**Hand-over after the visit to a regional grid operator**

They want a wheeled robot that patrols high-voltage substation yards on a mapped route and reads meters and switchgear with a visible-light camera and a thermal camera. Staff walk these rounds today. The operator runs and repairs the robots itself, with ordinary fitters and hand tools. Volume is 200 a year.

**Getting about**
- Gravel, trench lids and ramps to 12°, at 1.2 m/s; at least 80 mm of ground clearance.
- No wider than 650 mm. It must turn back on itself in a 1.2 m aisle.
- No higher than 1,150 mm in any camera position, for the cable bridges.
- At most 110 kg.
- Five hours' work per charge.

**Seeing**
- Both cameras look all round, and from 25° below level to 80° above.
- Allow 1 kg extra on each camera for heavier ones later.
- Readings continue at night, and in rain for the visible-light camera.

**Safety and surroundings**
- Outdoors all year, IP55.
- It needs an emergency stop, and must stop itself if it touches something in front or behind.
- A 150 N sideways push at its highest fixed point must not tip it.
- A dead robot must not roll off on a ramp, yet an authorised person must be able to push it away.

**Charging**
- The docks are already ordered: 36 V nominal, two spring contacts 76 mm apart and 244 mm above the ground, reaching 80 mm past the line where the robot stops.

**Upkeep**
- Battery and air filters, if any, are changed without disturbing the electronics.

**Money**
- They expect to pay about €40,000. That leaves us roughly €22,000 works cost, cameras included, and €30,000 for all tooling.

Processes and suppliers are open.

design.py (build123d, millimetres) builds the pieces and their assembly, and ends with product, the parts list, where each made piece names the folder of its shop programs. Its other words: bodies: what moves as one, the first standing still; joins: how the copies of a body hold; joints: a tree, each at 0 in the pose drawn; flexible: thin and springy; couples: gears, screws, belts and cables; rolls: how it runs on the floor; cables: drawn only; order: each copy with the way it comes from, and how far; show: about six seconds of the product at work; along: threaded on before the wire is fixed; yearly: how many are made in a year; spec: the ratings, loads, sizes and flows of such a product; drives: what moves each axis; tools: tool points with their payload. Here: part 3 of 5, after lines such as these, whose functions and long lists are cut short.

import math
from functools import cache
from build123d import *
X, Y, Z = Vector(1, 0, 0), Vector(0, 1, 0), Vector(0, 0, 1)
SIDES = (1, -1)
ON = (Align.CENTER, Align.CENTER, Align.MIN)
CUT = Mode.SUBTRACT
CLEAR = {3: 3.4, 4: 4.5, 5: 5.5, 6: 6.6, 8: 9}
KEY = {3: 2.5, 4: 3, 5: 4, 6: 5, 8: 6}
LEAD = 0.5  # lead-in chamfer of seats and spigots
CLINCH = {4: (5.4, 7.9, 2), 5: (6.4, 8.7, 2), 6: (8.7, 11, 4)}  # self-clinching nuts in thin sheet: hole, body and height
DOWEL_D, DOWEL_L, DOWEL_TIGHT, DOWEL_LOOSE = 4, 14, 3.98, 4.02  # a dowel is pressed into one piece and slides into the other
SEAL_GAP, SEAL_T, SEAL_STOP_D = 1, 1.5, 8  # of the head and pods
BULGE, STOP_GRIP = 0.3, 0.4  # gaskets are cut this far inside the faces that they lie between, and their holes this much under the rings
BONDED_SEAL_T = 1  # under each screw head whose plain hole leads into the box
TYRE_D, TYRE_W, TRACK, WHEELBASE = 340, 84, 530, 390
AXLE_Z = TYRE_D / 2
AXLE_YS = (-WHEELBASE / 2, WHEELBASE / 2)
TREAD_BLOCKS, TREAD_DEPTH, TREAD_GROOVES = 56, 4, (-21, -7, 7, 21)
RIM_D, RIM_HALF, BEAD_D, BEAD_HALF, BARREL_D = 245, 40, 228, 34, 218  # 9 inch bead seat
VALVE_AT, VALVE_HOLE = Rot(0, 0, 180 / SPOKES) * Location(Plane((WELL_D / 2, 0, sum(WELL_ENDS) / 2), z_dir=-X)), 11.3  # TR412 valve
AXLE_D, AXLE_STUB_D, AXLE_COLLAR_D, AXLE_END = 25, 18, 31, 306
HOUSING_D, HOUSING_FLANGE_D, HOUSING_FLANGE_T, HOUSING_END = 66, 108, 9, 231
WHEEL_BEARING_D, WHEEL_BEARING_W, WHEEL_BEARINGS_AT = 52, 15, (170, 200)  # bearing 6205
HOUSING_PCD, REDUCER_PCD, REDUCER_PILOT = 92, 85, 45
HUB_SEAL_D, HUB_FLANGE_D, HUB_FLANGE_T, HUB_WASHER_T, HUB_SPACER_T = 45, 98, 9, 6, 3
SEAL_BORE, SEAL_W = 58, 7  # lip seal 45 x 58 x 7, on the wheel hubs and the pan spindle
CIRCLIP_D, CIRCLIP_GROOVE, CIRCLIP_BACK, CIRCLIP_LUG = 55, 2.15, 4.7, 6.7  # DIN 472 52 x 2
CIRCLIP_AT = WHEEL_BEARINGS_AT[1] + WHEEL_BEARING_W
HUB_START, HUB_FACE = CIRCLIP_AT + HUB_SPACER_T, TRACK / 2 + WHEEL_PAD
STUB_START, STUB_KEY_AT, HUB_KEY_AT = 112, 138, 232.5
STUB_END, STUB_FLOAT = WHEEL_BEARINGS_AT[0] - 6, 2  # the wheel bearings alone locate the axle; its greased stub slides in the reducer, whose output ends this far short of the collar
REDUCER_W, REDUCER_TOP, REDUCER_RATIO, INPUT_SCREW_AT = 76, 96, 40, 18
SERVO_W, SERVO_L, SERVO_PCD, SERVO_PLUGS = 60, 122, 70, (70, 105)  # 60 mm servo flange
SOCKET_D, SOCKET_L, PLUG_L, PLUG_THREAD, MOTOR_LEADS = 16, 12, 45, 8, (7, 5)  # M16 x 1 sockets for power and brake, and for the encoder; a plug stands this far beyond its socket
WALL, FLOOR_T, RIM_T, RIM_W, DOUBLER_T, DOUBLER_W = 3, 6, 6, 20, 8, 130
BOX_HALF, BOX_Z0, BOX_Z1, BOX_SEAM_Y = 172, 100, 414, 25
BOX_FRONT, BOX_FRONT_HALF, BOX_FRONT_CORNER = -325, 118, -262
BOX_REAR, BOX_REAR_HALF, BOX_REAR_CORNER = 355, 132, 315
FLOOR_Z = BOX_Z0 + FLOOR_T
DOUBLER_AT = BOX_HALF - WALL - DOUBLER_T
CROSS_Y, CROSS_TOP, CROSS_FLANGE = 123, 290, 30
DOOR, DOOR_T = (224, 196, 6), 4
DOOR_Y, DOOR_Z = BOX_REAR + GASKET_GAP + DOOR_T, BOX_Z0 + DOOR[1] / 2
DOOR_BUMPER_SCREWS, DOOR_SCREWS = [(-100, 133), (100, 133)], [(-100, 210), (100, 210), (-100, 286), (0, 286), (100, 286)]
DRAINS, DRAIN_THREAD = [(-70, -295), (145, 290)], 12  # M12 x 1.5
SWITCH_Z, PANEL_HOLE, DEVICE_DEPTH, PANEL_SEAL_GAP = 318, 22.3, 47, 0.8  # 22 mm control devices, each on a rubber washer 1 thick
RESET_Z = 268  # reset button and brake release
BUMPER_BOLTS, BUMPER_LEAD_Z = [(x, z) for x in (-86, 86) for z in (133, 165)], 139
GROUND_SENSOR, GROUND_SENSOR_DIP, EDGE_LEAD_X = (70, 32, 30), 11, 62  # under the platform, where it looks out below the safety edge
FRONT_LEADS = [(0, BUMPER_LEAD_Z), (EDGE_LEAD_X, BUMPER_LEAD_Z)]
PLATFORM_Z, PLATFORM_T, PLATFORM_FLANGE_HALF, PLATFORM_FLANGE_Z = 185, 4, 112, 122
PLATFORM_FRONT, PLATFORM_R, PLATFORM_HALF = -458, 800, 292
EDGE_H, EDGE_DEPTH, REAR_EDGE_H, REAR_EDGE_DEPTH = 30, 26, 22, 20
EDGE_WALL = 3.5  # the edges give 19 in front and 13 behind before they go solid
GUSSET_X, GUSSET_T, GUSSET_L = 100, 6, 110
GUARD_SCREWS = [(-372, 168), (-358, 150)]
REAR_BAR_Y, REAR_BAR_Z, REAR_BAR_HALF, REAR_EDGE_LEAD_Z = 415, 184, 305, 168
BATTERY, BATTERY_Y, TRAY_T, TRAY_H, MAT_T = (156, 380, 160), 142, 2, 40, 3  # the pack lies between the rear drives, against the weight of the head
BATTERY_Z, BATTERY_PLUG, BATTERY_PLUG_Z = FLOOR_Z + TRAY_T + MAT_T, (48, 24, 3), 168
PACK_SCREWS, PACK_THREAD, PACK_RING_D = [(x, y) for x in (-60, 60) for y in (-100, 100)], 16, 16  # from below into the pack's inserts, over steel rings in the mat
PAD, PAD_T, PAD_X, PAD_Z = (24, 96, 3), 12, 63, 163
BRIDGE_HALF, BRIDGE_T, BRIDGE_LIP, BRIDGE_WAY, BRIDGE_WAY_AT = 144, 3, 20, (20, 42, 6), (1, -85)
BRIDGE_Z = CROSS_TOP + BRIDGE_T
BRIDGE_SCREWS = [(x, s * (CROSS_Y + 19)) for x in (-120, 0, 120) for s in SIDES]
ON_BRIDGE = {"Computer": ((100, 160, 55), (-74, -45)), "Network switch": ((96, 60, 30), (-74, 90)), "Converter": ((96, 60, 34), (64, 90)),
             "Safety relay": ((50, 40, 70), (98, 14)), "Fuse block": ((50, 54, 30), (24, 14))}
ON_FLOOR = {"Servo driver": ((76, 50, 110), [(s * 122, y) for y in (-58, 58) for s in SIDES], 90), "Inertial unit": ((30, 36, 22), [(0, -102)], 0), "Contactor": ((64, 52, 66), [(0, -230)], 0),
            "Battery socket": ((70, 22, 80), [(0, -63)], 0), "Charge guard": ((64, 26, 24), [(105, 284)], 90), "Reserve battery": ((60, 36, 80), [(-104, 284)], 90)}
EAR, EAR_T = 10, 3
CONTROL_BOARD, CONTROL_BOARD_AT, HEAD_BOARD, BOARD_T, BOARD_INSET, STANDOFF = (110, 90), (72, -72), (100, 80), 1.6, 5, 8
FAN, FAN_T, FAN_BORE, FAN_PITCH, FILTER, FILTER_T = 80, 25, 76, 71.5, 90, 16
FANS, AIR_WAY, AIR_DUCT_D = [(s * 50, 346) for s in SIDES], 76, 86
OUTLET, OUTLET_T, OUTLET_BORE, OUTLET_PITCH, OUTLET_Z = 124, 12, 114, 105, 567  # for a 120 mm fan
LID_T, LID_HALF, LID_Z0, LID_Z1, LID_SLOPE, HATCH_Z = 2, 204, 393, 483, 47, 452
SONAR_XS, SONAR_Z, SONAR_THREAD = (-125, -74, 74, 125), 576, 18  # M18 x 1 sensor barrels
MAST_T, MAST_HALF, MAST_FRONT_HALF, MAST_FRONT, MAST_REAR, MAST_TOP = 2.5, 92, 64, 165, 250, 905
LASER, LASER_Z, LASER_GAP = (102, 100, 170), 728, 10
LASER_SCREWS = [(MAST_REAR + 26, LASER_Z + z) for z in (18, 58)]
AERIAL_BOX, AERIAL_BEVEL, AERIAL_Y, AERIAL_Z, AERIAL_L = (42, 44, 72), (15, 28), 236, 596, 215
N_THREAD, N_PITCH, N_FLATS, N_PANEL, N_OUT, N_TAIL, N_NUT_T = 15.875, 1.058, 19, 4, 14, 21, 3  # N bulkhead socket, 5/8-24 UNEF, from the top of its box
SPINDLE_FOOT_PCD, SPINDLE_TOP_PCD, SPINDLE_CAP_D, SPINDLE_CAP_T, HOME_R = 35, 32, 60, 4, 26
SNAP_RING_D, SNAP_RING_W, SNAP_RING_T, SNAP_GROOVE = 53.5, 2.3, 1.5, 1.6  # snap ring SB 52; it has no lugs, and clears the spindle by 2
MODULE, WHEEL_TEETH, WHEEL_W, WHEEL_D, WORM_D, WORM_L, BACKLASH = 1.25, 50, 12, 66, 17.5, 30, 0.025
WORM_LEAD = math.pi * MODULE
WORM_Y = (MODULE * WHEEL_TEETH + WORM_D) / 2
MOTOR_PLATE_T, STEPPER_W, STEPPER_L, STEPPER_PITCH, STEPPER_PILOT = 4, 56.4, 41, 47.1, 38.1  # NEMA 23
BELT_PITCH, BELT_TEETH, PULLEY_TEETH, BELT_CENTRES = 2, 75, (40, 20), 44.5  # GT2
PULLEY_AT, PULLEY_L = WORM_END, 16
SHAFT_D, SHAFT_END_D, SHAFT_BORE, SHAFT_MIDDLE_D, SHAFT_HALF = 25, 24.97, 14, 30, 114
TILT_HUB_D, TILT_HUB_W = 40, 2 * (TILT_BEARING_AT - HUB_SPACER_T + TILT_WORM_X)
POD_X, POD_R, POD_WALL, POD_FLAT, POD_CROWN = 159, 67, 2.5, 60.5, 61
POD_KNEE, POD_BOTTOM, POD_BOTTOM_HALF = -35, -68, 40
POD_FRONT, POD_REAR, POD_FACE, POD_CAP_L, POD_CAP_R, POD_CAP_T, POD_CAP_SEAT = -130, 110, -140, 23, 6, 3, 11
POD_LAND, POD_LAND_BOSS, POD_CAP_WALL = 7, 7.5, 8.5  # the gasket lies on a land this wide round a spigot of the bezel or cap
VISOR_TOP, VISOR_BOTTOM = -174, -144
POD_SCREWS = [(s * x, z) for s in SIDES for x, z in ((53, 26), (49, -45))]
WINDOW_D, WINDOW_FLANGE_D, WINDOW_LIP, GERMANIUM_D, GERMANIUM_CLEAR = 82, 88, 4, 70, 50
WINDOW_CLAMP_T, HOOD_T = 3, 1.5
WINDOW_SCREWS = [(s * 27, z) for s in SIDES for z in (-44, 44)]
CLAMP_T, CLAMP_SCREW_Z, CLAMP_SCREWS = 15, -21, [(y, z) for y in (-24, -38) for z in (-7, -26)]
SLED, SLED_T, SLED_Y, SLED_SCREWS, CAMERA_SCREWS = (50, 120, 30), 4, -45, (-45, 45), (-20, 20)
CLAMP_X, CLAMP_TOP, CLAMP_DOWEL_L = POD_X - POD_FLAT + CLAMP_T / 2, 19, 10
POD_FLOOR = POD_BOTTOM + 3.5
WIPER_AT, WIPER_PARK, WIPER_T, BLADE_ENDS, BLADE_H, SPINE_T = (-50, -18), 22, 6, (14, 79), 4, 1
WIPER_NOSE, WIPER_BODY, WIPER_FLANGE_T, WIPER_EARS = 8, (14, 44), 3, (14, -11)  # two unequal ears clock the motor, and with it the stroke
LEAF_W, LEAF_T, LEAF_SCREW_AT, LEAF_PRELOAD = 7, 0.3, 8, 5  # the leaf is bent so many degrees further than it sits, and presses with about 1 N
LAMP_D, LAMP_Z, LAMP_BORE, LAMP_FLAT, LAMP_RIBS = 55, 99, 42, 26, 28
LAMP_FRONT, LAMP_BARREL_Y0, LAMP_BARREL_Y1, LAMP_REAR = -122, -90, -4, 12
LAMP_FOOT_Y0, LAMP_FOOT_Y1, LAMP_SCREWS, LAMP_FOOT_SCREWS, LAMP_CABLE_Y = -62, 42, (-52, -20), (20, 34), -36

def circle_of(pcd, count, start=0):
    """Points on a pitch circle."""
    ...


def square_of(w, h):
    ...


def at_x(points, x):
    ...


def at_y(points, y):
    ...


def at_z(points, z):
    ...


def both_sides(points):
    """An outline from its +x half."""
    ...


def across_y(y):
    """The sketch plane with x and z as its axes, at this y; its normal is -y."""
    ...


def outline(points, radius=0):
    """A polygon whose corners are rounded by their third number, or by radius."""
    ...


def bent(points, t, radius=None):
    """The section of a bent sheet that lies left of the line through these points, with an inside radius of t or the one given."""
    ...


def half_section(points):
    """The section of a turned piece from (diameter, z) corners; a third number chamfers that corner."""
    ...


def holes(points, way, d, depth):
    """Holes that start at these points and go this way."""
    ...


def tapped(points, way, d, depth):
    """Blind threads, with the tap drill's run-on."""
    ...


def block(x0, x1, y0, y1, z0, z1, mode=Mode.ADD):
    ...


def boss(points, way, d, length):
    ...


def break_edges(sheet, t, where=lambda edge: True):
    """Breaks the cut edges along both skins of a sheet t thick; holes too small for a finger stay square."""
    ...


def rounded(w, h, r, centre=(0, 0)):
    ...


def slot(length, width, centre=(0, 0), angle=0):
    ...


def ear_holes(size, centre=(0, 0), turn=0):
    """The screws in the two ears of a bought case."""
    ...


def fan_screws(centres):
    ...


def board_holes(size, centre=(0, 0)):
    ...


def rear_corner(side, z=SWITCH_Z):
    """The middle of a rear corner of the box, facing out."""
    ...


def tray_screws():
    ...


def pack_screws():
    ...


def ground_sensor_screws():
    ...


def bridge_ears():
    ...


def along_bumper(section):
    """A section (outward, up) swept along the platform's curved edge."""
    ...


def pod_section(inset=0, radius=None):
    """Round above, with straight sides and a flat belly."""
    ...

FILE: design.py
def inside_land(by, radius):
    """What lies this far inside the gasket, which widens round each screw."""
    with BuildSketch() as inside:
        r = POD_LAND_BOSS + by
        add(pod_section(POD_LAND + by, radius))
        with Locations(*POD_SCREWS):
            Circle(r, mode=CUT)
        fillet(inside.vertices().filter_by(lambda v: any(abs(math.dist((v.X, v.Y), p) - r) < 0.01 and abs(v.Y - p[1]) > 0.01 for p in POD_SCREWS)), radius)
    return inside.sketch


def pod_spigot():
    """Places the gasket; it is as high as the gap, and clears the tube's end."""
    return inside_land(BULGE, 3.5 - BULGE)


def make_pod_gasket():
    with BuildPart() as gasket:
        extrude(across_y(0) * pod_section(BULGE), SEAL_T / 2, both=True)
        extrude(across_y(0) * inside_land(0, 3.5), SEAL_T / 2, both=True, mode=CUT)
        holes(at_y(POD_SCREWS, SEAL_T / 2), -Y, SEAL_STOP_D - STOP_GRIP, SEAL_T)
    return gasket.part


def visor_plane():
    """The slanted front of the visor, facing forward."""
    return Plane((0, VISOR_BOTTOM, POD_BOTTOM), x_dir=X, z_dir=(0, POD_BOTTOM - POD_R, VISOR_TOP - VISOR_BOTTOM))


def wiper_screws():
    return [(WIPER_AT[0], WIPER_AT[1] + z) for z in WIPER_EARS]


def bezel(wiper):
    with BuildPart() as part:
        back = POD_FRONT - SEAL_GAP
        extrude(across_y(back) * pod_section(), back - VISOR_TOP)
        split(bisect_by=visor_plane(), keep=Keep.BOTTOM)
        extrude(across_y(POD_FACE) * pod_section(3), POD_FACE - VISOR_TOP, mode=CUT)
        extrude(across_y(POD_FRONT) * pod_spigot(), SEAL_GAP)
        holes([(0, POD_FRONT, 0)], -Y, WINDOW_D, POD_FRONT - POD_FACE)
        holes([(0, POD_FRONT, 0)], -Y, WINDOW_FLANGE_D + 0.4, POD_FRONT - POD_FACE - WINDOW_LIP)
        holes(at_y(POD_SCREWS, POD_FACE), Y, CLEAR[4], back - POD_FACE)
        holes(at_y(POD_SCREWS, POD_FACE), Y, 7.5, 4.5)
        tapped(at_y(WINDOW_SCREWS, POD_FRONT), -Y, 3, 6)
        if wiper:
            holes(at_y([WIPER_AT], POD_FRONT), -Y, WIPER_NOSE, POD_FRONT - POD_FACE)
            tapped(at_y(wiper_screws(), POD_FRONT), -Y, 3, 6)
    return part.part


def make_camera_bezel():
    return bezel(True)


def make_thermal_bezel():
    return bezel(False)


def make_pod_cap():
    with BuildPart() as cap:
        extrude(across_y(0) * pod_section(), -POD_CAP_L)
        fillet(cap.edges().group_by(Axis.Y)[-1], POD_CAP_R)
        extrude(across_y(0) * pod_spigot(), SEAL_GAP)
        extrude(across_y(-SEAL_GAP) * cap_pocket(), POD_CAP_T - POD_CAP_L - SEAL_GAP, mode=CUT)
        holes(at_y(POD_SCREWS, 0), Y, CLEAR[4], POD_CAP_L)
        holes(at_y(POD_SCREWS, POD_CAP_L), -Y, 7.5, POD_CAP_L - POD_CAP_SEAT)
    return cap.part


def cap_pocket():
    return inside_land(POD_CAP_WALL - POD_LAND, 5.5)


def make_pod_clamp():
    """Grips the tilt shaft, along x; its dowel stands in the shaft's slot."""
    with BuildPart() as clamp:
        extrude(Plane.YZ * outline([(19, -33), (19, CLAMP_TOP), (-46, CLAMP_TOP), (-46, -33)], 4), CLAMP_T / 2, both=True)
        holes([(-CLAMP_T / 2, 0, 0)], X, SHAFT_D, CLAMP_T)
        chamfer(clamp.edges().filter_by(GeomType.CIRCLE).filter_by(lambda e: e.radius > 10), LEAD)
        block(-CLAMP_T, CLAMP_T, -1, 1, -34, 0, CUT)
        holes(at_x(CLAMP_SCREWS, -CLAMP_T / 2), X, 5, CLAMP_T)
        holes([(0, 19, CLAMP_SCREW_Z)], -Y, CLEAR[5], 19)
        tapped([(0, -1, CLAMP_SCREW_Z)], -Y, 5, 13)
        holes([(0, 0, 0)], Z, DOWEL_TIGHT, CLAMP_TOP)
    return clamp.part


def make_sled():
    with BuildPart() as sled:
        w, length, h = SLED
        extrude(Plane.XZ * rounded(w, h, SLED_T, (0, h / 2)), length / 2, both=True)
        extrude(Plane.XZ * rounded(w - 2 * SLED_T, h - 2 * SLED_T, 0, (0, h / 2)), length / 2, both=True, mode=CUT)
        holes([(0, y, 0) for y in SLED_SCREWS], Z, 4, SLED_T)
        holes([(0, y, 0) for y in CAMERA_SCREWS], Z, 10, SLED_T)  # for the driver
        holes([(0, y, h) for y in CAMERA_SCREWS], -Z, CLEAR[4], SLED_T)
    return sled.part


def make_window_gasket():
    with BuildPart() as gasket:
        revolve(half_section([(WINDOW_D, 0), (WINDOW_FLANGE_D, 0), (WINDOW_FLANGE_D, SEAL_T), (WINDOW_D, SEAL_T)]), Axis.Z)
    return gasket.part


def make_window_clamp():
    with BuildPart() as ring:
        with BuildSketch():
            Circle(WINDOW_FLANGE_D / 2 + 1)
            for x, z in WINDOW_SCREWS:
                add(slot(22, 11, (x * 0.9, z * 0.9), math.degrees(math.atan2(z, x))))
            Circle(GERMANIUM_D / 2 - 3, mode=CUT)
        extrude(amount=WINDOW_CLAMP_T)
        holes(at_z(WINDOW_SCREWS, 0), Z, CLEAR[3], WINDOW_CLAMP_T)
    return ring.part


def window_corners():
    """The stepped outside of a window, from its front face at z = 0."""
    step, back = WINDOW_LIP + SEAL_GAP, POD_FRONT - POD_FACE
    return [(WINDOW_D - 0.4, 0, 0.3), (WINDOW_D - 0.4, step), (WINDOW_FLANGE_D, step), (WINDOW_FLANGE_D, back)], back


def make_germanium_ring():
    with BuildPart() as ring:
        corners, back = window_corners()
        revolve(half_section([*corners, (GERMANIUM_D + 0.2, back), (GERMANIUM_D + 0.2, back - 2), (GERMANIUM_CLEAR, back - 2), (GERMANIUM_CLEAR, 0, 1)]), Axis.Z)
    return ring.part

def make_hood(brushed=True):
    with BuildPart() as hood:
        revolve(Plane.XY * rounded(HOOD_T, POD_REAR - POD_FRONT, 0, (-POD_R - HOOD_T / 2, (POD_REAR + POD_FRONT) / 2)), Axis.Y, 180)
        block(-2 * POD_R, 0, -SHAFT_D / 2 - 3, SHAFT_D / 2 + 3, 0, SHAFT_D / 2 + 3, CUT)  # the tilt shaft passes here
        if brushed:
            break_edges(hood, HOOD_T)
    return hood.part


def make_wiper_arm():
    """The hub: it turns about z and points along y; the glass lies below z = 0."""
    with BuildPart() as arm:
        extrude(Plane.XY.offset(BLADE_H) * slot(BLADE_ENDS[0] + 5, 11, (0, BLADE_ENDS[0] / 2 - 3), 90), WIPER_T)
        holes([(0, 0, BLADE_H)], Z, 4, WIPER_T)
        holes([(0, LEAF_SCREW_AT, BLADE_H)], Z, 3, WIPER_T)
        holes([(0, 0, BLADE_H + WIPER_T / 2)], -Y, 3, 6)
    return arm.part


def make_wiper_leaf():
    """Lies on the hub, where the shaft's end and a screw place it, and presses on the middle of the spine."""
    with BuildPart() as leaf:
        root, tip, middle = BLADE_H + WIPER_T, BLADE_H + SPINE_T, sum(BLADE_ENDS) / 2
        extrude(Plane.YZ * bent([(-4, root), (BLADE_ENDS[0] + 2, root), (middle - 5, tip), (middle + 5, tip)], LEAF_T, 5 * LEAF_T), LEAF_W / 2, both=True)
        holes([(0, 0, root)], Z, 4.2, LEAF_T)
        holes([(0, LEAF_SCREW_AT, root)], Z, CLEAR[3], LEAF_T)
    return leaf.part


def make_wiper_spine():
    with BuildPart() as spine:
        extrude(Plane.XY.offset(BLADE_H) * rounded(5, BLADE_ENDS[1] - BLADE_ENDS[0], 1, (0, sum(BLADE_ENDS) / 2)), SPINE_T)
    return spine.part


def make_wiper_blade():
    with BuildPart() as blade:
        extrude(across_y(BLADE_ENDS[1]) * outline(blade_section()), BLADE_ENDS[1] - BLADE_ENDS[0])
    return blade.part


def blade_section():
    """Its lip is 0.3 longer than the gap to the glass, and bends over."""
    return both_sides([(0.3, -0.3), (0.4, 2.2), (2.5, 2.8), (2.5, BLADE_H)])


def lamp_section():
    with BuildSketch() as section:
        Circle(LAMP_D / 2)
        with PolarLocations(LAMP_D / 2, LAMP_RIBS - 5, -90 + 3 * 360 / LAMP_RIBS, 360 - 5 * 360 / LAMP_RIBS):
            Rectangle(4, 2, mode=CUT)
        with Locations((0, -LAMP_FLAT - 5)):
            Rectangle(LAMP_D, 10, mode=CUT)
        Circle(LAMP_BORE / 2, mode=CUT)
    return section.sketch


def make_lamp_barrel():
    with BuildPart() as barrel:
        extrude(across_y(LAMP_BARREL_Y1) * lamp_section(), LAMP_BARREL_Y1 - LAMP_BARREL_Y0)
        holes([(0, y, -LAMP_FLAT) for y in LAMP_SCREWS], Z, 4, 6)
        holes([(0, LAMP_CABLE_Y, -LAMP_FLAT)], Z, 6, 6)
    return barrel.part


def make_lamp_ring():
    """Its front is z = 0; the LED module goes in from there."""
    with BuildPart() as ring:
        length = LAMP_BARREL_Y0 - LAMP_FRONT
        revolve(half_section([(49, 0, LEAD), (LAMP_D, 0, 1), (LAMP_D, length, LEAD), (LAMP_BORE - 0.2, length), (LAMP_BORE - 0.2, length + 8, LEAD), (20, length + 8), (20, 22), (49, 22)]), Axis.Z)
    return ring.part


def make_lamp_cap():
    with BuildPart() as cap:
        length = LAMP_REAR - LAMP_BARREL_Y1
        revolve(half_section([(36, -8), (LAMP_BORE - 0.2, -8, LEAD), (LAMP_BORE - 0.2, 0), (LAMP_D - 4, 0, LEAD), (LAMP_D - 4, length - 8), (LAMP_D - 9, length - 2.5), (LAMP_D - 20, length), (0, length), (0, length - 6), (36, length - 6)]), Axis.Z)
    return cap.part


def lamp_foot_section():
    with BuildSketch() as section:
        add(outline(both_sides([(9, POD_R - 3), (9, LAMP_Z - LAMP_FLAT)])))
        Circle(POD_R, mode=CUT)
    return section.sketch


def make_lamp_foot():
    with BuildPart() as foot:
        top = LAMP_Z - LAMP_FLAT
        extrude(across_y(LAMP_FOOT_Y1) * lamp_foot_section(), LAMP_FOOT_Y1 - LAMP_FOOT_Y0)
        holes([(0, y, top) for y in LAMP_SCREWS + LAMP_FOOT_SCREWS], -Z, CLEAR[4], 8)
        holes([(0, y, POD_R - 1) for y in LAMP_SCREWS], Z, 8, 4)
        holes([(0, LAMP_CABLE_Y, top)], -Z, 6, 8)
    return foot.part


# ---------------------------------------------------------------- boards

def board(size):
    with BuildPart() as part:
        extrude(rounded(*size, 3), BOARD_T)
        holes(at_z(board_holes(size), 0), Z, 3.2, BOARD_T)
    return part.part


def make_control_board():
    return board(CONTROL_BOARD)


def make_head_board():
    return board(HEAD_BOARD)


# ---------------------------------------------------------------- bought parts, to their outside sizes

def hexagon(across_flats):
    return outline(circle_of(across_flats / math.cos(math.pi / 6), 6))


def shank(d, length):
    return [(0, -length), (d, -length, 0.1 * d), (d, 0)]


def cap_screw(d, length):
    with BuildPart() as screw:
        head = {3: 5.5, 4: 7, 5: 8.5, 6: 10, 8: 13}[d]
        revolve(half_section([*shank(d, length), (head, 0), (head, d, 0.1 * d), (0, d)]), Axis.Z)
        extrude(Plane.XY.offset(d) * hexagon(KEY[d]), -0.55 * d, mode=CUT)
    return screw.part


def button_screw(d, length):
    with BuildPart() as screw:
        head, h = 1.9 * d if d < 6 else 1.75 * d, 0.55 * d
        revolve(half_section([*shank(d, length), (head, 0), (head, 0.15 * h), (0.9 * head, 0.4 * h), (0.68 * head, 0.76 * h), (0.41 * head, h), (0, h)]), Axis.Z)
        extrude(Plane.XY.offset(h) * hexagon(0.62 * d), -0.6 * h, mode=CUT)
    return screw.part


def countersunk_screw(d, length):
    with BuildPart() as screw:
        revolve(half_section([*shank(d, length)[:2], (d, -0.62 * d), (2.24 * d, 0), (0, 0)]), Axis.Z)
        extrude(hexagon(0.62 * d), -0.44 * d, mode=CUT)
    return screw.part


def set_screw(d, length):
    with BuildPart() as screw:
        revolve(half_section([*shank(d, length), (0, 0)]), Axis.Z)
        extrude(hexagon(d / 2), -0.55 * d, mode=CUT)
    return screw.part


def ring(bore, outside, width):
    with BuildPart() as part:
        Cylinder(outside / 2, width, align=ON)
        if bore:
            holes([(0, 0, 0)], Z, bore, width)
    return part.part


def nut(d, across_flats, height, collar=0):
    with BuildPart() as part:
        extrude(hexagon(across_flats), height)
        if collar:
            boss([(0, 0, height)], Z, 0.9 * across_flats, collar)
        holes([(0, 0, 0)], Z, d, height + collar)
    return part.part


def parallel_key(width, height, length):
    """Lies along z with its underside on x = 0."""
    with BuildPart() as key:
        extrude(Plane.YZ * slot(length, width, angle=90), height)
    return key.part


def lip_seal(bore, outside):
    with BuildPart() as seal:
        revolve(half_section([(bore + 3, 0), (outside, 0, LEAD), (outside, SEAL_W, LEAD), (outside - 3, SEAL_W), (outside - 3, 2), (bore + 5, 2), (bore + 5, 6), (bore, 5.5), (bore, 4.5)]), Axis.Z)
    return seal.part


def circlip():
    """Sprung into its groove, with the plier lugs beside the gap on -y."""
    with BuildPart() as clip:
        outer = CIRCLIP_D / 2
        with BuildSketch():
            Circle(outer)
            with Locations((0, -0.2 * CIRCLIP_BACK)):
                Circle(outer - 0.8 * CIRCLIP_BACK, mode=CUT)
            add(rounded(19, CIRCLIP_LUG, 1, (0, CIRCLIP_LUG / 2 - outer)))
            Circle(outer, mode=Mode.INTERSECT)
            Rectangle(7.6, CIRCLIP_D, align=(Align.CENTER, Align.MAX), mode=CUT)
        extrude(amount=2)
        holes([(s * 6.3, CIRCLIP_LUG - outer - 2.5, 0) for s in SIDES], Z, 2.5, 2)
    return clip.part


def snap_ring():
    with BuildPart() as clip:
        add(ring(SNAP_RING_D - 2 * SNAP_RING_W, SNAP_RING_D, SNAP_RING_T))
        block(0, SNAP_RING_D, -4, 4, 0, SNAP_RING_T, CUT)
    return clip.part


def tooth_gap(z):
    """The gap on +y that a hob of the worm's shape leaves, this far from the wheel's middle plane; y counts from the worm's axis."""
    pitch_r, slope = WORM_D / 2, math.tan(math.radians(20))
    root, tip = math.sqrt((pitch_r + 1.25 * MODULE) ** 2 - z**2), WORM_Y - WHEEL_D / 2 - 0.1

    def flank(side, y):
        r = math.hypot(y, z)
        along = side * (WORM_LEAD / 4 + BACKLASH / 2 + (pitch_r - r) * slope) - WORM_LEAD * math.atan2(z, y) / math.tau
        contact = (y - pitch_r) / (side * slope * y / r - WORM_LEAD * z / r**2 / math.tau)
        angle = math.atan2(contact, WORM_Y - y) - (contact - along) / (WORM_Y - pitch_r)
        return Vector(math.sin(angle), math.cos(angle), 0) * (math.hypot(contact, WORM_Y - y) if y < root else WORM_Y - root) + Z * z

    left, right = ([flank(side, y) for y in (tip, *(tip + (root - tip) * k / 5 for k in range(1, 5)), root)] for side in SIDES)
    return Face(Wire([Edge.make_spline(left), Edge.make_line(left[-1], right[-1]), Edge.make_spline(right[::-1]), Edge.make_line(right[0], left[0])]))


@cache
def worm_wheel_rim():
    """Throated round the worm, so that the flanks meet along a line: 210 MPa at 12 N m."""
    with BuildPart(mode=Mode.PRIVATE) as rim:
        Cylinder(WHEEL_D / 2, WHEEL_W)
        Torus(WORM_Y, WORM_D / 2 - MODULE, mode=CUT)
        gap = loft([tooth_gap(k * (WHEEL_W / 2 + 0.2) / 3) for k in range(-3, 4)], mode=Mode.PRIVATE)
        add([Rot(0, 0, 360 * k / WHEEL_TEETH) * gap for k in range(WHEEL_TEETH)], mode=CUT)
    return rim.part


def worm_wheel(bore, hub_w):
    with BuildPart() as wheel:
        add(worm_wheel_rim())
        Cylinder(TILT_HUB_D / 2, hub_w)
        revolve(half_section([(0, -hub_w / 2), (bore + 1, -hub_w / 2), (bore + 0.02, LEAD - hub_w / 2), (bore + 0.02, hub_w / 2 - LEAD), (bore + 1, hub_w / 2), (0, hub_w / 2)]), Axis.Z, mode=CUT)
        block(0, bore / 2 + 2.8, -3, 3, -hub_w / 2, hub_w / 2, CUT)  # keyway DIN 6885, 6 wide
    return wheel.part


def o_ring():
    with BuildPart() as part:
        Torus(11.75, 1)
    return part.part


def clinch_nut(d):
    with BuildPart() as part:
        shank_d, body, height = CLINCH[d]
        revolve(half_section([(d, -0.9), (shank_d, -0.9), (shank_d, 0), (body, 0), (body, height), (d, height)]), Axis.Z)
    return part.part


def insert(d):
    with BuildPart() as part:
        revolve(half_section([(d, 0), (d + 1, 0), (d + 1, -8), (d, -8)]), Axis.Z)
    return part.part


def standoff():
    with BuildPart() as part:
        extrude(hexagon(5.5), STANDOFF)
        boss([(0, 0, 0)], -Z, 3, 4)
        holes([(0, 0, STANDOFF)], -Z, 3, 6)
    return part.part


def tyre():
    with BuildPart() as part:
        r, half, bead = TYRE_D / 2, TYRE_W / 2, BEAD_D / 2 - 2.5  # the bead's rubber is squeezed on its seat
        with BuildSketch(Plane.XZ):
            with BuildLine():
                wall = [(bead, BEAD_HALF), (RIM_D / 2 + 0.5, BEAD_HALF), (RIM_D / 2 + 2, half - 3)]
                Polyline(wall)
                ThreePointArc(wall[-1], (r - 30, half), (r - 15, half - 3))
                Line((r - 15, half - 3), (r - 8, half - 7))
                Line((bead, BEAD_HALF), (bead, BEAD_HALF - 8))
                Polyline((bead, BEAD_HALF - 8), (r - 30, half - 8), (r - 17, half - 14), (r - 12, 0))
                mirror(about=Plane.XZ)
                ThreePointArc((r - 8, half - 7), (r, 0), (r - 8, 7 - half))
            make_face()
            with Locations(*[(r - z * z / 155, z) for z in TREAD_GROOVES]):
                Rectangle(2 * TREAD_DEPTH, 2.5, mode=CUT)
        revolve(axis=Axis.Z)
        zigzag = [(5 * (k % 2), 10.5 * k) for k in range(-2, 3)]
        sipes = [extrude(Plane.YZ.offset(r - TREAD_DEPTH - 1) * outline(zigzag + [(y + 3.5, z) for y, z in zigzag[::-1]]), 6, mode=Mode.PRIVATE)]
        sipes += [extrude(across_y(13) * outline([(r - 6.5, s * 21), (r + 1, s * 21), (r + 1, s * half), (r - 19, s * half), (r - 12, s * 34)]), 4.5, mode=Mode.PRIVATE) for s in SIDES]
        add([Rot(0, 0, 360 * k / TREAD_BLOCKS) * sipe for k in range(TREAD_BLOCKS) for sipe in sipes], mode=CUT)
    return part.part


def valve():
    with BuildPart() as stem:
        revolve(half_section([(0, -4), (15, -4, 1), (15, 0), (VALVE_HOLE + 0.4, 0), (VALVE_HOLE + 0.4, 7), (8, 14), (9, 14), (9, 24, 1), (0, 24)]), Axis.Z)
    return stem.part


def cable_bush(hole, wall, cables):
    """Its flange lies on z = 0; cables: x, y and diameter."""
    with BuildPart() as bush:
        revolve(half_section([(0, -wall), (1.03 * hole, -wall, LEAD), (1.03 * hole, 0), (hole + 5, 0), (hole + 5, 2, LEAD), (0, 2)]), Axis.Z)
        for x, y, d in cables:
            holes([(x, y, 2)], -Z, d, wall + 2)
    return bush.part


def edge_liner():
    with BuildPart() as liner:
        grown = lambda by: rounded(BRIDGE_WAY[0] + 2 * by, BRIDGE_WAY[1] + 2 * by, BRIDGE_WAY[2] + by)
        extrude(grown(3), BRIDGE_T / 2 + 1, both=True)
        extrude(grown(4) - grown(0.2), BRIDGE_T / 2, both=True, mode=CUT)
        extrude(grown(-1.5), BRIDGE_T, both=True, mode=CUT)
    return liner.part


REDUCER_AT = DOUBLER_AT - REDUCER_W / 2  # the motor's axis
REDUCER_RACE_D, REDUCER_RACE = 47, (145, 155)  # the reducer's own bearing locates its output


def reducer_case():
    """The axle runs along z; the motor stands on it along y."""
    with BuildPart() as case:
        extrude(Plane.XY.offset(DOUBLER_AT) * rounded(REDUCER_W, REDUCER_W, 5), -REDUCER_W)
        boss([(0, 0, DOUBLER_AT)], Z, REDUCER_PILOT - 0.04, 4)
        boss([(0, 0, REDUCER_AT)], Y, SERVO_W, REDUCER_TOP)
        extrude(across_y(REDUCER_TOP) * rounded(SERVO_W, SERVO_W, 4, (0, REDUCER_AT)), 24)
        holes([(0, 0, DOUBLER_AT + 4)], -Z, 36, REDUCER_W + 4)
        holes([(0, 0, REDUCER_RACE[0] - 0.05)], Z, REDUCER_RACE_D + 0.2, REDUCER_RACE[1] - REDUCER_RACE[0] + 0.1)
        holes([(0, REDUCER_TOP - INPUT_SCREW_AT, REDUCER_AT)], X, 8, SERVO_W)
        holes([(0, 0, REDUCER_AT)], Y, 31, REDUCER_TOP)
        holes([(0, REDUCER_TOP, REDUCER_AT)], -Y, 50, 4)
        holes(at_z(circle_of(REDUCER_PCD, 4, 45), DOUBLER_AT), -Z, 6, 14)
        holes(at_y(servo_screws(), REDUCER_TOP), -Y, 5, 12)
    return case.part


def servo_screws():
    return [(x, REDUCER_AT + z) for x, z in circle_of(SERVO_PCD, 4, 45)]


def reducer_output():
    """The hollow output shaft, keyed right through."""
    with BuildPart() as sleeve:
        back, end, (a, b) = DOUBLER_AT - REDUCER_W, STUB_END - STUB_FLOAT, REDUCER_RACE
        revolve(half_section([(AXLE_STUB_D, back), (35.8, back), (35.8, a), (REDUCER_RACE_D, a), (REDUCER_RACE_D, b), (35.8, b), (35.8, end), (AXLE_STUB_D, end, LEAD)]), Axis.Z)
        block(0, AXLE_STUB_D / 2 + 2.8, -3, 3, back, end, CUT)
    return sleeve.part


def reducer_input():
    """The keyed hub for the motor's shaft, from the motor's flange."""
    with BuildPart() as sleeve:
        revolve(half_section([(0, 18.1 - REDUCER_TOP), (10, 18.1 - REDUCER_TOP), (30, 28 - REDUCER_TOP), (30, -6), (14, -6), (14, -32), (0, -32)]), Axis.Z)
        block(0, 9.3, -2.5, 2.5, -32, -6, CUT)
        holes([(0, 0, -INPUT_SCREW_AT)], X, 5, 15)
    return sleeve.part


def servo_case():
    """The flange lies on z = 0 and the body above it, with encoder and brake; the plugs face +y."""
    with BuildPart() as case:
        extrude(rounded(SERVO_W, SERVO_W, 4), SERVO_L)
        for x, y in circle_of(SERVO_PCD, 4, 45):
            extrude(Plane.XY.offset(7) * rounded(18, 18, 5, (x + math.copysign(3.5, x), y + math.copysign(3.5, y))), SERVO_L, mode=CUT)
        boss([(0, 0, 0)], -Z, 49.96, 3)
        boss([(0, SERVO_W / 2, z) for z in SERVO_PLUGS], Y, SOCKET_D, SOCKET_L)
        holes(at_z(circle_of(SERVO_PCD, 4, 45), 0), Z, CLEAR[5], 7)
        holes([(0, 0, -3)], Z, 14.2, 43)
    return case.part


def motor_plug(lead):
    """Its coupling nut reaches over the socket, whose mouth is z = 0."""
    with BuildPart() as plug:
        revolve(half_section([(lead, 0), (SOCKET_D, 0), (SOCKET_D, -PLUG_THREAD), (20, -PLUG_THREAD, LEAD), (20, 10, LEAD), (SOCKET_D, 10), (SOCKET_D, PLUG_L, 2), (lead, PLUG_L)]), Axis.Z)
    return plug.part


def servo_shaft():
    with BuildPart() as shaft:
        boss([(0, 0, 39)], -Z, 14, 69)
        block(0, 9, -2.5, 2.5, -28, -8)
    return shaft.part


def equipment(size, fins=0):
    """A case with two mounting ears and a row of keyed sockets on its top."""
    with BuildPart() as case:
        w, d, h = size
        extrude(rounded(w, d, 2), h)
        extrude(rounded(w + 2 * EAR, d, 2), EAR_T)
        holes(at_z(ear_holes(size), 0), Z, CLEAR[4], EAR_T)
        block(-w / 2 + 4, w / 2 - 4, -7, 7, h, h + 8)
        for k in range(fins):
            x = (k + 0.5) * (w - 8) / fins - w / 2 + 4
            for s in SIDES:
                block(x - 2, x + 2, s * (d / 2 - 8), s * d / 2, EAR_T + 4, h, CUT)
    return case.part


def battery():
    """Its plug faces forward; behind, two cheeks reach the door's pads, with a grip between them."""
    with BuildPart() as pack:
        w, d, h = BATTERY
        extrude(rounded(w, d, 5), h)
        holes(at_z(PACK_SCREWS, 0), Z, 8, PACK_THREAD)
        extrude(across_y(-d / 2) * rounded(*BATTERY_PLUG, (0, BATTERY_PLUG_Z - BATTERY_Z)), 16)
        block(-42, 42, d / 2 - 20, d / 2, 80, 104, CUT)
        for s in SIDES:
            block(s * (PAD_X - 13), s * (PAD_X + 13), d / 2, DOOR_Y - DOOR_T - 0.75 * PAD_T - BATTERY_Y, 0, 104)
            block(-50, 50, s * 110, s * 130, h - 18, h, CUT)  # grips
    return pack.part


def battery_socket():
    with BuildPart() as case:
        size, (w, h, r) = ON_FLOOR["Battery socket"][0], BATTERY_PLUG
        add(equipment(size))
        extrude(across_y(size[1] / 2) * rounded(w + 0.4, h + 0.4, r, (0, BATTERY_PLUG_Z - FLOOR_Z)), 13, mode=CUT)
    return case.part


def fan():
    with BuildPart() as part:
        extrude(rounded(FAN, FAN, 4), FAN_T)
        holes([(0, 0, 0)], Z, FAN_BORE, FAN_T)
        boss([(0, 0, 0)], Z, 35, FAN_T - 2)
        with Locations((0, 0, FAN_T / 2)), PolarLocations(27.5, 7):
            Box(22.5, 18, 1.2, rotation=(50, 0, 0))
        holes(at_z(square_of(FAN_PITCH, FAN_PITCH), 0), Z, CLEAR[4], FAN_T)
    return part.part


def louvres(side, t, bore):
    """Its back lies on z = 0; the slats shed water toward -y, and snap off for a new mat."""
    with BuildPart() as frame:
        extrude(rounded(side, side, 6), t)
        holes([(0, 0, 0)], Z, bore, t)
        count = int((bore / 2 - 4) / 7.5)
        with Locations(*[(0, 7.5 * k, t - 4) for k in range(-count, count + 1)]):
            Box(bore + 4, 9, 1.2, rotation=(-45, 0, 0))
    return frame.part


def air_filter():
    with BuildPart() as frame:
        add(louvres(FILTER, FILTER_T, FAN_BORE))
        holes(at_z(fan_screws([(0, 0)]), 0), Z, 4, 10)
    return frame.part


def outlet_filter():
    with BuildPart() as frame:
        add(louvres(OUTLET, OUTLET_T, OUTLET_BORE))
        holes(at_z(square_of(OUTLET_PITCH, OUTLET_PITCH), 0), Z, CLEAR[4], OUTLET_T)
    return frame.part


def drain_plug():
    with BuildPart() as plug:
        extrude(hexagon(17), 6)
        revolve(half_section([*shank(DRAIN_THREAD, FLOOR_T), (0, 0)]), Axis.Z)
    return plug.part


def panel_device(head):
    with BuildPart() as device:
        revolve(half_section([(0, -DEVICE_DEPTH), (20, -DEVICE_DEPTH), (20, -14), (22, -14), (22, PANEL_SEAL_GAP), (29.5, PANEL_SEAL_GAP), (29.5, 11, 1), *head]), Axis.Z)
    return device.part


def stop_button():
    return panel_device([(18, 11), (18, 22), (30, 24), (30, 34, 3), (20, 38), (0, 39)])


def main_switch():
    with BuildPart() as switch:
        add(panel_device([(0, 11)]))
        extrude(Plane.XY.offset(11) * slot(32, 9), 16)
    return switch.part


def key_switch():
    with BuildPart() as switch:
        add(panel_device([(19, 11), (19, 13, 0.5), (0, 13)]))
        extrude(Plane.XY.offset(13) * slot(9, 2), -8, mode=CUT)
    return switch.part


def edge_section(height, depth):
    """A contact edge: its back on x = 0, its top on y = 0."""
    with BuildSketch() as section:
        for by, mode in ((0, Mode.ADD), (EDGE_WALL, CUT)):
            nose = height / 2 - 1 - by
            add(outline([(by, -by), (by, by - height), (depth - by, by - height, nose), (depth - by, -by, nose)]), mode=mode)
    return section.sketch


def front_edge():
    with BuildPart() as edge:
        along_bumper(edge_section(EDGE_H, EDGE_DEPTH))
    return edge.part


def rear_edge():
    with BuildPart() as edge:
        extrude(Plane.YZ * edge_section(REAR_EDGE_H, REAR_EDGE_DEPTH), REAR_BAR_HALF, both=True)
    return edge.part


def star_knob():
    with BuildPart() as knob:
        with BuildSketch(Plane.XY.offset(13)) as grip:
            Circle(20)
            with PolarLocations(25, 7):
                Circle(8, mode=CUT)
            fillet(grip.vertices(), 2.5)
        extrude(amount=12)
        chamfer(knob.edges().group_by(Axis.Z)[-1], 1.5)
        revolve(half_section([*shank(6, 12), (16, 0), (18, 13), (0, 13)]), Axis.Z)
    return knob.part


def barrel_sensor():
    with BuildPart() as sensor:
        revolve(half_section([(0, -36), (SONAR_THREAD, -36, 1), (SONAR_THREAD, 0), (23, 0), (23, 3, 1), (17, 3), (17, 1), (0, 1)]), Axis.Z)
    return sensor.part


def ground_sensor():
    """Its back lies on y = 0, with a recess for its lead; the window leans forward, and looks at the ground."""
    with BuildPart() as case:
        w, d, h = GROUND_SENSOR
        lean = h / 2 * math.tan(math.radians(GROUND_SENSOR_DIP))
        extrude(Plane.YZ * outline([(0, -h / 2), (0, h / 2), (-d - lean, h / 2, 2), (lean - d, -h / 2, 2)]), w / 2, both=True)
        extrude(across_y(0) * rounded(w + 2 * EAR, h, 2), EAR_T)
        extrude(Pos(0, -d, 0) * Rot(GROUND_SENSOR_DIP, 0, 0) * (across_y(0) * rounded(w - 12, h - 12, 3)), -1, mode=CUT)
        holes(at_y(ear_holes(GROUND_SENSOR), 0), -Y, CLEAR[4], EAR_T)
        holes([(0, 0, 0)], -Y, 12, 3)
    return case.part


def laser_case():
    """Hangs upside down, with its optics at the top; its back is y = 0."""
    with BuildPart() as case:
        w, d, h = LASER
        plan = outline([(w / 2, 0, 3), (w / 2, d, 14), (-w / 2, d, 14), (-w / 2, 0, 3)])
        extrude(plan, h)
        extrude(Plane.YZ * outline([(22, 80), (d + 1, 74), (d + 1, h - 8), (22, h - 8)]), w, both=True, mode=CUT)
        boss([(0, 24, 0)], -Z, 16, 12)
        for s in SIDES:
            holes([(s * w / 2, y - MAST_REAR - LASER_GAP, z - LASER_Z) for y, z in LASER_SCREWS], X * -s, 5, 10)
    return case.part


def laser_optics():
    with BuildPart() as optics:
        revolve(half_section([(0, 80), (52, 80), (72, 128), (72, LASER[2] - 8, 4), (0, LASER[2] - 8)]), Axis.Z)
    return optics.part


def aerial():
    """From the top of its box: the N plug's nut, a sleeve that takes the place of a ground plane, and the phased whip."""
    with BuildPart() as whip:
        mouth = N_NUT_T + 1
        revolve(half_section([(0, N_OUT), (N_THREAD, N_OUT), (N_THREAD, mouth), (20, mouth, LEAD), (20, N_OUT + 3, 2), (11, N_OUT + 4), (6, 38), (4, 40),
                              (4, AERIAL_L - 8), (6, AERIAL_L - 8), (6, AERIAL_L, 1.5), (0, AERIAL_L)]), Axis.Z)
    return whip.part


def aerial_socket():
    """Goes in from inside the box; its shoulder carries an O-ring, and its tail is crimped on the coax's screen."""
    with BuildPart() as socket:
        revolve(half_section([(0, -N_TAIL), (6, -N_TAIL), (6, -N_PANEL), (N_THREAD, -N_PANEL), (N_THREAD, N_OUT, LEAD), (8, N_OUT), (8, N_OUT - 9), (3, N_OUT - 9), (3, N_OUT - 4), (0, N_OUT - 4)]), Axis.Z)
        extrude(Plane.XY.offset(-N_PANEL) * hexagon(N_FLATS), -5)
    return socket.part


def plain_case(w, d, h):
    with BuildPart() as case:
        extrude(rounded(w, d, 2), h)
    return case.part


def slip_ring_stator():
    with BuildPart() as stator:
        revolve(half_section([(0, -42), (22, -42), (22, 0), (44, 0), (44, 3), (10.4, 3), (10.4, -10), (0, -10)]), Axis.Z)
        holes(at_z(circle_of(SPINDLE_TOP_PCD, 3), 0), Z, CLEAR[3], 3)
    return stator.part


def slip_ring_rotor():
    with BuildPart() as rotor:
        boss([(0, 0, -9.8)], Z, 10.2, 31)
        for s in SIDES:
            block(s * 4, s * 6, -6, 6, 7, 22, CUT)
    return rotor.part


def stepper_case():
    """The flange lies on z = 0, the body and its encoder above it."""
    with BuildPart() as case:
        extrude(rounded(STEPPER_W, STEPPER_W, 4), STEPPER_L)
        boss([(0, 0, STEPPER_L)], Z, 36, 12)
        boss([(0, 0, 0)], -Z, STEPPER_PILOT, 1.6)
        holes([(0, 0, -1.6)], Z, 6.55, 32)
        holes(at_z(square_of(STEPPER_PITCH, STEPPER_PITCH), 0), Z, 4, 8)
    return case.part


def d_shaft(d, z0, z1, flat):
    with BuildPart() as shaft:
        boss([(0, 0, z0)], Z, d, z1 - z0)
        block(d / 2 - 0.5, d, -d, d, *flat, CUT)
    return shaft.part


def pulley_r(teeth):
    return teeth * BELT_PITCH / math.tau


def pulley(teeth, bore, hub):
    with BuildPart() as part:
        r = pulley_r(teeth) - 0.25
        with BuildSketch(Plane.XY.offset(8)):
            Circle(r)
            with PolarLocations(r - 0.15, teeth):
                Circle(0.6, mode=CUT)
        extrude(amount=7)
        boss([(0, 0, 0)], Z, hub, 7)
        boss([(0, 0, 7), (0, 0, PULLEY_L - 1)], Z, 2 * r + 3.8, 1)
        holes([(0, 0, 0)], Z, bore, PULLEY_L)
        holes([(0, 0, 3.5)], X, 3, hub)
    return part.part


def belt():
    """Round the worm's pulley at the origin and the motor's on +x."""
    big, small = (pulley_r(n) for n in PULLEY_TEETH)
    lean = math.asin((big - small) / BELT_CENTRES)
    run = BELT_CENTRES * math.cos(lean)

    def point(s, out):
        for length, place in ((run, lambda s: ((big + out) * math.sin(lean) + s * math.cos(lean), (big + out) * math.cos(lean) - s * math.sin(lean))),
                              (small * (math.pi / 2 - lean), lambda s: (BELT_CENTRES + (small + out) * math.sin(lean + s / small), (small + out) * math.cos(lean + s / small)))):
            if s <= length + 1e-6:
                return place(s) if s >= 0 else ((big + out) * math.sin(lean + s / big), (big + out) * math.cos(lean + s / big))
            s -= length

    start, half = -big * (math.pi / 2 + lean), big * (math.pi / 2 + lean) + run + small * (math.pi / 2 - lean)
    count = 2 * BELT_TEETH
    upper = [point(start + half * k / count, -0.25 - 0.6 * (k % 4 in (1, 2))) for k in range(count + 1)]
    a, b = point(0, 0.4), point(run, 0.4)
    with BuildPart() as part:
        with BuildSketch():
            with BuildLine():
                Line(a, b)
                ThreePointArc(b, (BELT_CENTRES + small + 0.4, 0), (b[0], -b[1]))
                Line((b[0], -b[1]), (a[0], -a[1]))
                ThreePointArc((a[0], -a[1]), (-big - 0.4, 0), a)
            make_face()
            Polygon(*upper, *[(x, -y) for x, y in upper[-2:0:-1]], align=None, mode=CUT)
        extrude(amount=3, both=True)
    return part.part


def camera(lens, length):
    """Stands on the sled, in the pod's coordinates."""
    with BuildPart() as module:
        foot = POD_FLOOR + SLED[2]
        extrude(across_y(SLED_Y + length / 2) * rounded(58, 64, 4, (0, foot + 32)), length)
        boss([(0, SLED_Y, 0)], -Y, lens, SLED_Y - POD_FRONT - 3)
        holes([(0, POD_FRONT + 3, 0)], Y, lens - 8, 4)
        block(-14, 14, SLED_Y + length / 2, SLED_Y + length / 2 + 8, -6, 8)
        holes([(0, SLED_Y + y, foot) for y in CAMERA_SCREWS], Z, 4, 8)
    return module.part


def window_glass():
    with BuildPart() as glass:
        corners, back = window_corners()
        revolve(half_section([(0, 0), *corners, (0, back)]), Axis.Z)
    return glass.part


def wiper_motor():
    """Its nose ends at z = 0, and its ears lie along y."""
    with BuildPart() as case:
        back, (d, length), nose = POD_FACE - POD_FRONT, WIPER_BODY, WIPER_NOSE - 0.1
        revolve(half_section([(0, back - length), (d, back - length), (d, back), (nose, back), (nose, 0, LEAD), (0, 0)]), Axis.Z)
        for y in WIPER_EARS:
            extrude(Plane.XY.offset(back) * slot(abs(y) + 2, 7, (0, y / 2 + math.copysign(2.5, y)), 90), -WIPER_FLANGE_T)
        holes([(0, y, back) for y in WIPER_EARS], -Z, CLEAR[3], WIPER_FLANGE_T)
        holes([(0, 0, 0)], -Z, 4.1, 20)
    return case.part


def led_module():
    with BuildPart() as module:
        Cylinder(24.4, 21, align=ON)
        holes(at_z(circle_of(25, 3, 70), 0), Z, 20, 12)
    return module.part


def led_lens():
    with BuildPart() as lens:
        revolve(half_section([(0, 5), (6, 5), (17, 0.5), (20, 0.5), (20, 12), (0, 12)]), Axis.Z)
    return lens.part


# ---------------------------------------------------------------- where each copy goes, and in which order

PLACES, BODIES, JOINS, JOINTS, COUPLES, DRIVES = {}, {}, [], [], [], []
HERE = Location()


def facing(point, z_dir, x_dir=None):
    return Location(Plane(point, x_dir=x_dir, z_dir=z_dir))


def numbers(vector):
    return [round(v, 4) for v in vector]


class Stage:
    """The steps by which one group is put together, in a frame of its own."""

    def __init__(self, name, frame=HERE, body="chassis"):
        self.name, self.frame, self.body, self.steps = name, frame, body, []

    def point(self, p):
        return numbers((self.frame * Pos(Vector(p))).position)

    def way(self, v):
        return numbers((self.frame * Pos(Vector(v))).position - self.frame.position)

    def place(self, piece, *places, body=None):
        names = []
        for place in places or [HERE]:
            PLACES.setdefault(piece, []).append(self.frame * place)
            names.append(f"{piece}-{len(PLACES[piece])}")
        BODIES.setdefault(body or self.body, []).extend(names)
        return names

    def step(self, names, way=Z, travel=60, path=None):
        self.steps.append({"put": names, "path": [self.way(v) for v in path]} if path else {"put": names, "from": self.way(way), "travel": travel})
        return names

    def put(self, piece, *places, body=None, **how):
        return self.step(self.place(piece, *places, body=body), **how)

    def take(self, group, **how):
        self.steps.append({"group": group.name, "steps": group.steps})
        self.step(["@" + group.name], **how)

    def screws(self, kind, d, length, points, way, body=None, travel=0):
        """Screws whose heads bear at these points, driven this way."""
        return self.put(f"{kind} screw M{d}x{length}", *[facing(p, -Vector(way)) for p in points], way=-Vector(way), travel=travel or length + 2, body=body)

    def gasket(self, piece, place, stop, points, way, face, travel=60):
        """A gasket, with the rings that it grips in its screw holes, stuck onto a face."""
        group = Stage(f"{piece.lower()} {len(PLACES.get(piece, [])) + 1}", self.frame, self.body)
        foam = group.put(piece, place)
        join("press", group.put(stop, *[facing(p, way) for p in points], way=way, travel=10), foam)
        self.take(group, way=way, travel=travel)
        join("glue", foam, face)

    def clinch(self, sheet, d, points, way):
        """Self-clinching nuts that stand out of the sheet this way."""
        join("press", self.put(f"Clinch nut M{d}", *[facing(p, way) for p in points], way=way, travel=8), sheet)

    def bearing(self, piece, place, inner, outer, **how):
        return self.step(self.place(piece + " inner ring", place, body=inner) + self.place(piece + " outer ring", place, body=outer), **how)

    def hinge(self, name, on, moves, at, axis, **more):
        JOINTS.append({"name": name, "type": "hinge", "on": on, "moves": moves, "at": self.point(at), "axis": self.way(axis), **more})


def join(kind, these, *those):
    JOINS.extend([a, b, kind] for a in these for group in those for b in group)


def sealed(these, *those):
    """A bolted face with flange sealant, for which "glue" is the nearest word"""
    join("glue", these, *those)


# Each screw and sensor barrel goes in with a compound that locks and seals its thread, and countersunk heads are bedded in it; worms and lip seals are greased; neither is drawn
robot = Stage("robot")
CORNERS = {f"{end} {side} wheel": facing((0, y, AXLE_Z), X * s, Y * s) for end, y in zip(("front", "rear"), AXLE_YS) for side, s in zip(("left", "right"), SIDES)}
TURNED = Rot(0, 0, 180)

# The welded box; TIG seams
floor = robot.put("Floor", Pos(0, 0, BOX_Z0))
doublers = robot.put("Doubler", *[corner * Pos(0, 0, DOUBLER_AT) for corner in CORNERS.values()], travel=150)
members = []
for end, turn in (("rear", HERE), ("front", TURNED)):
    member = Stage(end + " cross member", turn)
    members += member.put("Cross member")
    member.clinch(members[-1:], 4, at_z([p for p in BRIDGE_SCREWS if p[1] > 0], CROSS_TOP - WALL), -Z)
    robot.take(member, travel=200)
front_half, rear_half = Stage("front wall"), Stage("rear wall")
front_wall, rear_wall = front_half.put("Front wall"), rear_half.put("Rear wall")

front_half.clinch(front_wall, 6, at_y(BUMPER_BOLTS, BOX_FRONT + WALL), Y)
front_half.clinch(front_wall, 4, at_y(ground_sensor_screws(), BOX_FRONT + WALL), Y)
rear_half.clinch(rear_wall, 6, at_y(DOOR_SCREWS + DOOR_BUMPER_SCREWS, BOX_REAR - WALL), -Y)
robot.take(front_half, way=-Y, travel=400)
robot.take(rear_half, way=Y, travel=400)
top_rim = robot.put("Top rim", Pos(0, 0, BOX_Z1 - RIM_T))
join("weld", floor, doublers, members, front_wall, rear_wall)
join("weld", front_wall, rear_wall, doublers[:2], members[1:], top_rim)
join("weld", rear_wall, doublers[2:], members[:1], top_rim)
robot.put("Drain plug", *[facing(p, -Z) for p in at_z(DRAINS, BOX_Z0)], way=-Z, travel=10)

# Wheel drives; the front motors' sockets face each other, and the rear ones' face forward
UP, MOTOR_SOCKETS = Rot(0, 0, 90), []
for wheel, corner in CORNERS.items():
    rotor, motor_place = wheel + " rotor", facing((0, REDUCER_TOP, REDUCER_AT), Y, X)
    drive = Stage(wheel + " drive", corner)
    output = drive.place("Reducer output", UP, body=wheel)
    coupling = drive.place("Reducer input", motor_place, body=rotor)
    drive.step(drive.place("Reducer case") + output + coupling)
    case_place = motor_place * Rot(0, 0, 0 if wheel.startswith("front") else 90 * drive.way(Z)[0])
    MOTOR_SOCKETS.append([corner * case_place * facing((0, SERVO_W / 2 + SOCKET_L, z), Y) for z in SERVO_PLUGS])
    motor = drive.step(drive.place("Wheel motor", case_place) + drive.place("Wheel motor shaft", motor_place, body=rotor), way=Y, travel=40)
    drive.put("Set screw M5x6", facing((15, REDUCER_TOP - INPUT_SCREW_AT, REDUCER_AT), X), way=X, travel=30, body=rotor)
    drive.screws("Cap", 5, 16, at_y(servo_screws(), REDUCER_TOP + 7), -Y)

    unit = Stage(wheel + " axle", corner)
    housing = unit.put("Bearing housing")
    bearings = [unit.bearing("Wheel bearing", Pos(0, 0, WHEEL_BEARINGS_AT[0]), wheel, "chassis", travel=70)]
    axle = unit.put("Axle", UP, way=-Z, travel=150, body=wheel)
    unit.put("Axle spacer", Pos(0, 0, WHEEL_BEARINGS_AT[0] + WHEEL_BEARING_W), travel=125, body=wheel)
    bearings.append(unit.bearing("Wheel bearing", Pos(0, 0, WHEEL_BEARINGS_AT[1]), wheel, "chassis", travel=105))
    join("snap", unit.put("Circlip", Pos(0, 0, CIRCLIP_AT)), housing)
    unit.put("Hub spacer", Pos(0, 0, CIRCLIP_AT), travel=95, body=wheel)
    join("press", unit.put("Hub key", UP * Pos(AXLE_D / 2 - 4, 0, HUB_KEY_AT), path=[Y * 5, Z * 55], body=wheel), axle)
    join("press", unit.put("Reducer key", UP * Pos(AXLE_STUB_D / 2 - 3.5, 0, STUB_KEY_AT), way=Y, travel=10, body=wheel), axle)
    join("press", unit.put("Axle seal", facing((0, 0, HOUSING_END - 1), -Z)), housing)
    for inner, outer in bearings:
        JOINS += [[inner, axle[0], "press"], [outer, housing[0], "press"]]

    here = Stage(wheel, corner)
    here.take(drive, path=[Z * -45, Y * 300])
    here.take(unit, travel=80)
    sealed(housing, front_wall if wheel.startswith("front") else rear_wall)
    for length, points in ((20, circle_of(HOUSING_PCD, 4)), (30, circle_of(REDUCER_PCD, 4, 45))):
        here.put("Bonded seal", *[Pos(*p, BOX_HALF + HOUSING_FLANGE_T) for p in points], travel=10)
        here.screws("Cap", 6, length, at_z(points, BOX_HALF + HOUSING_FLANGE_T + BONDED_SEAL_T), -Z)
    here.put("Hub", UP, travel=90, body=wheel)
    here.put("Thrust washer", Pos(0, 0, HUB_FACE), travel=30, body=wheel)
    here.put("Locknut M16", Pos(0, 0, HUB_FACE + HUB_WASHER_T), travel=30, body=wheel)
    robot.steps += here.steps
    here.hinge(wheel, "chassis", wheel, (0, 0, TRACK / 2), Z * here.way(Z)[0])
    here.hinge(rotor, "chassis", rotor, (0, REDUCER_TOP, REDUCER_AT), Y)
    COUPLES.append({"follows": rotor, "drive": wheel, "ratio": REDUCER_RATIO, "between": coupling + output, "unit": True})
    DRIVES.append({"joint": wheel, "by": motor, "rated": 33, "peak": 64, "speed": 450, "brake": True})  # 0.95 N m x 40 x 0.88

# Front bumper
bumper = Stage("front bumper")
bumper_centre = Pos(0, PLATFORM_FRONT + PLATFORM_R, PLATFORM_Z - PLATFORM_T)
platform = bumper.put("Platform")
join("weld", platform, bumper.put("Gusset", *[Pos(s * GUSSET_X, 0, 0) for s in SIDES], way=-Z), rail := bumper.put("Edge rail", bumper_centre, way=-Z))
for s, guard in zip(SIDES, ("Left guard", "Right guard")):
    bumper.put(guard, way=-Z)
    bumper.screws("Button", 4, 8, at_x(GUARD_SCREWS, s * (GUSSET_X + GUSSET_T / 2 + LID_T)), X * -s)
join("glue", bumper.put("Front safety edge", bumper_centre, way=-Y), rail)
robot.take(bumper, way=-Y)
sealed(platform, front_wall)
robot.screws("Cap", 6, 12, at_y(BUMPER_BOLTS, BOX_FRONT - PLATFORM_T), Y)
join("press", robot.put("Wall bush", *[facing(p, Y) for p in at_y(FRONT_LEADS, BOX_FRONT + WALL)], way=Y, travel=12), front_wall)
robot.put("Ground sensor", Pos(0, BOX_FRONT - PLATFORM_T, BUMPER_LEAD_Z), path=[Y * -20, Z * -70])
robot.screws("Cap", 4, 16, at_y(ground_sensor_screws(), BOX_FRONT - PLATFORM_T - EAR_T), Y)

# Equipment on the floor
for piece, (size, places, turn) in ON_FLOOR.items():
    robot.put(piece, *[Pos(*c, FLOOR_Z) * Rot(0, 0, turn) for c in places], travel=320)
    robot.screws("Cap", 4, 8, at_z([p for c in places for p in ear_holes(size, c, turn)], FLOOR_Z + EAR_T), -Z)
robot.put("Battery tray", Pos(0, BATTERY_Y, FLOOR_Z), path=[Z * 10, Y * 420])
robot.screws("Button", 4, 8, at_z(tray_screws(), FLOOR_Z + TRAY_T), -Z)
robot.put("Battery mat", Pos(0, BATTERY_Y, FLOOR_Z + TRAY_T), path=[Z * 5, Y * 420])
robot.put("Pack ring", *[Pos(*p, FLOOR_Z + TRAY_T) for p in pack_screws()], travel=10)

# Rear wall: stop and reset buttons on the left corner, main switch and brake release on the right, and the fans between them
for device, s, z in (("Reset button", 1, RESET_Z), ("Stop button", 1, SWITCH_Z), ("Brake release", -1, RESET_Z), ("Main switch", -1, SWITCH_Z)):
    seat = rear_corner(s, z)
    unit = Stage(device.lower(), Location(seat))
    unit.put(device)
    unit.put("Panel seal", facing((0, 0, PANEL_SEAL_GAP), -Z), way=-Z, travel=50)
    robot.take(unit, way=seat.z_dir, travel=50)
    robot.put("Panel nut", Location(seat) * Pos(0, 0, -WALL - 6), way=-seat.z_dir, travel=DEVICE_DEPTH + 1)
sealed(robot.put("Air filter", *[facing(p, Y, -X) for p in at_y(FANS, BOX_REAR)], way=Y), rear_wall)
robot.put("Fan", *[facing(p, -Y, X) for p in at_y(FANS, BOX_REAR - WALL)], way=-Y, travel=30)
robot.screws("Cap", 4, 35, at_y(fan_screws(FANS), BOX_REAR - WALL - FAN_T), Y)

# Electronics bridge
shelf = Stage("electronics", Pos(0, 0, BRIDGE_Z))
bridge = shelf.put("Bridge", Pos(0, 0, -BRIDGE_T))
shelf.clinch(bridge, 4, at_z(bridge_ears(), -BRIDGE_T), -Z)
liner = shelf.place("Edge liner", Pos(*BRIDGE_WAY_AT, -BRIDGE_T / 2))
shelf.steps.append({"put": liner, "in_place": "opened"})  # a strip pushed round the window's edge
join("press", liner, bridge)
for piece, (size, centre) in ON_BRIDGE.items():
    shelf.put(piece, Pos(*centre))
    shelf.screws("Cap", 4, 10, at_z(ear_holes(size, centre), EAR_T), -Z)
shelf.put("Standoff", *[Pos(*p) for p in board_holes(CONTROL_BOARD, CONTROL_BOARD_AT)], travel=15)
shelf.put("Control board", Pos(*CONTROL_BOARD_AT, STANDOFF))
shelf.screws("Cap", 3, 6, at_z(board_holes(CONTROL_BOARD, CONTROL_BOARD_AT), STANDOFF + BOARD_T), -Z)
robot.take(shelf, travel=140)
robot.screws("Cap", 4, 10, at_z(BRIDGE_SCREWS, BRIDGE_Z), -Z)
for sockets in MOTOR_SOCKETS:
    for piece, mouth in zip(("Motor plug", "Encoder plug"), sockets):
        robot.put(piece, mouth, way=Plane(mouth).z_dir, travel=PLUG_THREAD + 2)
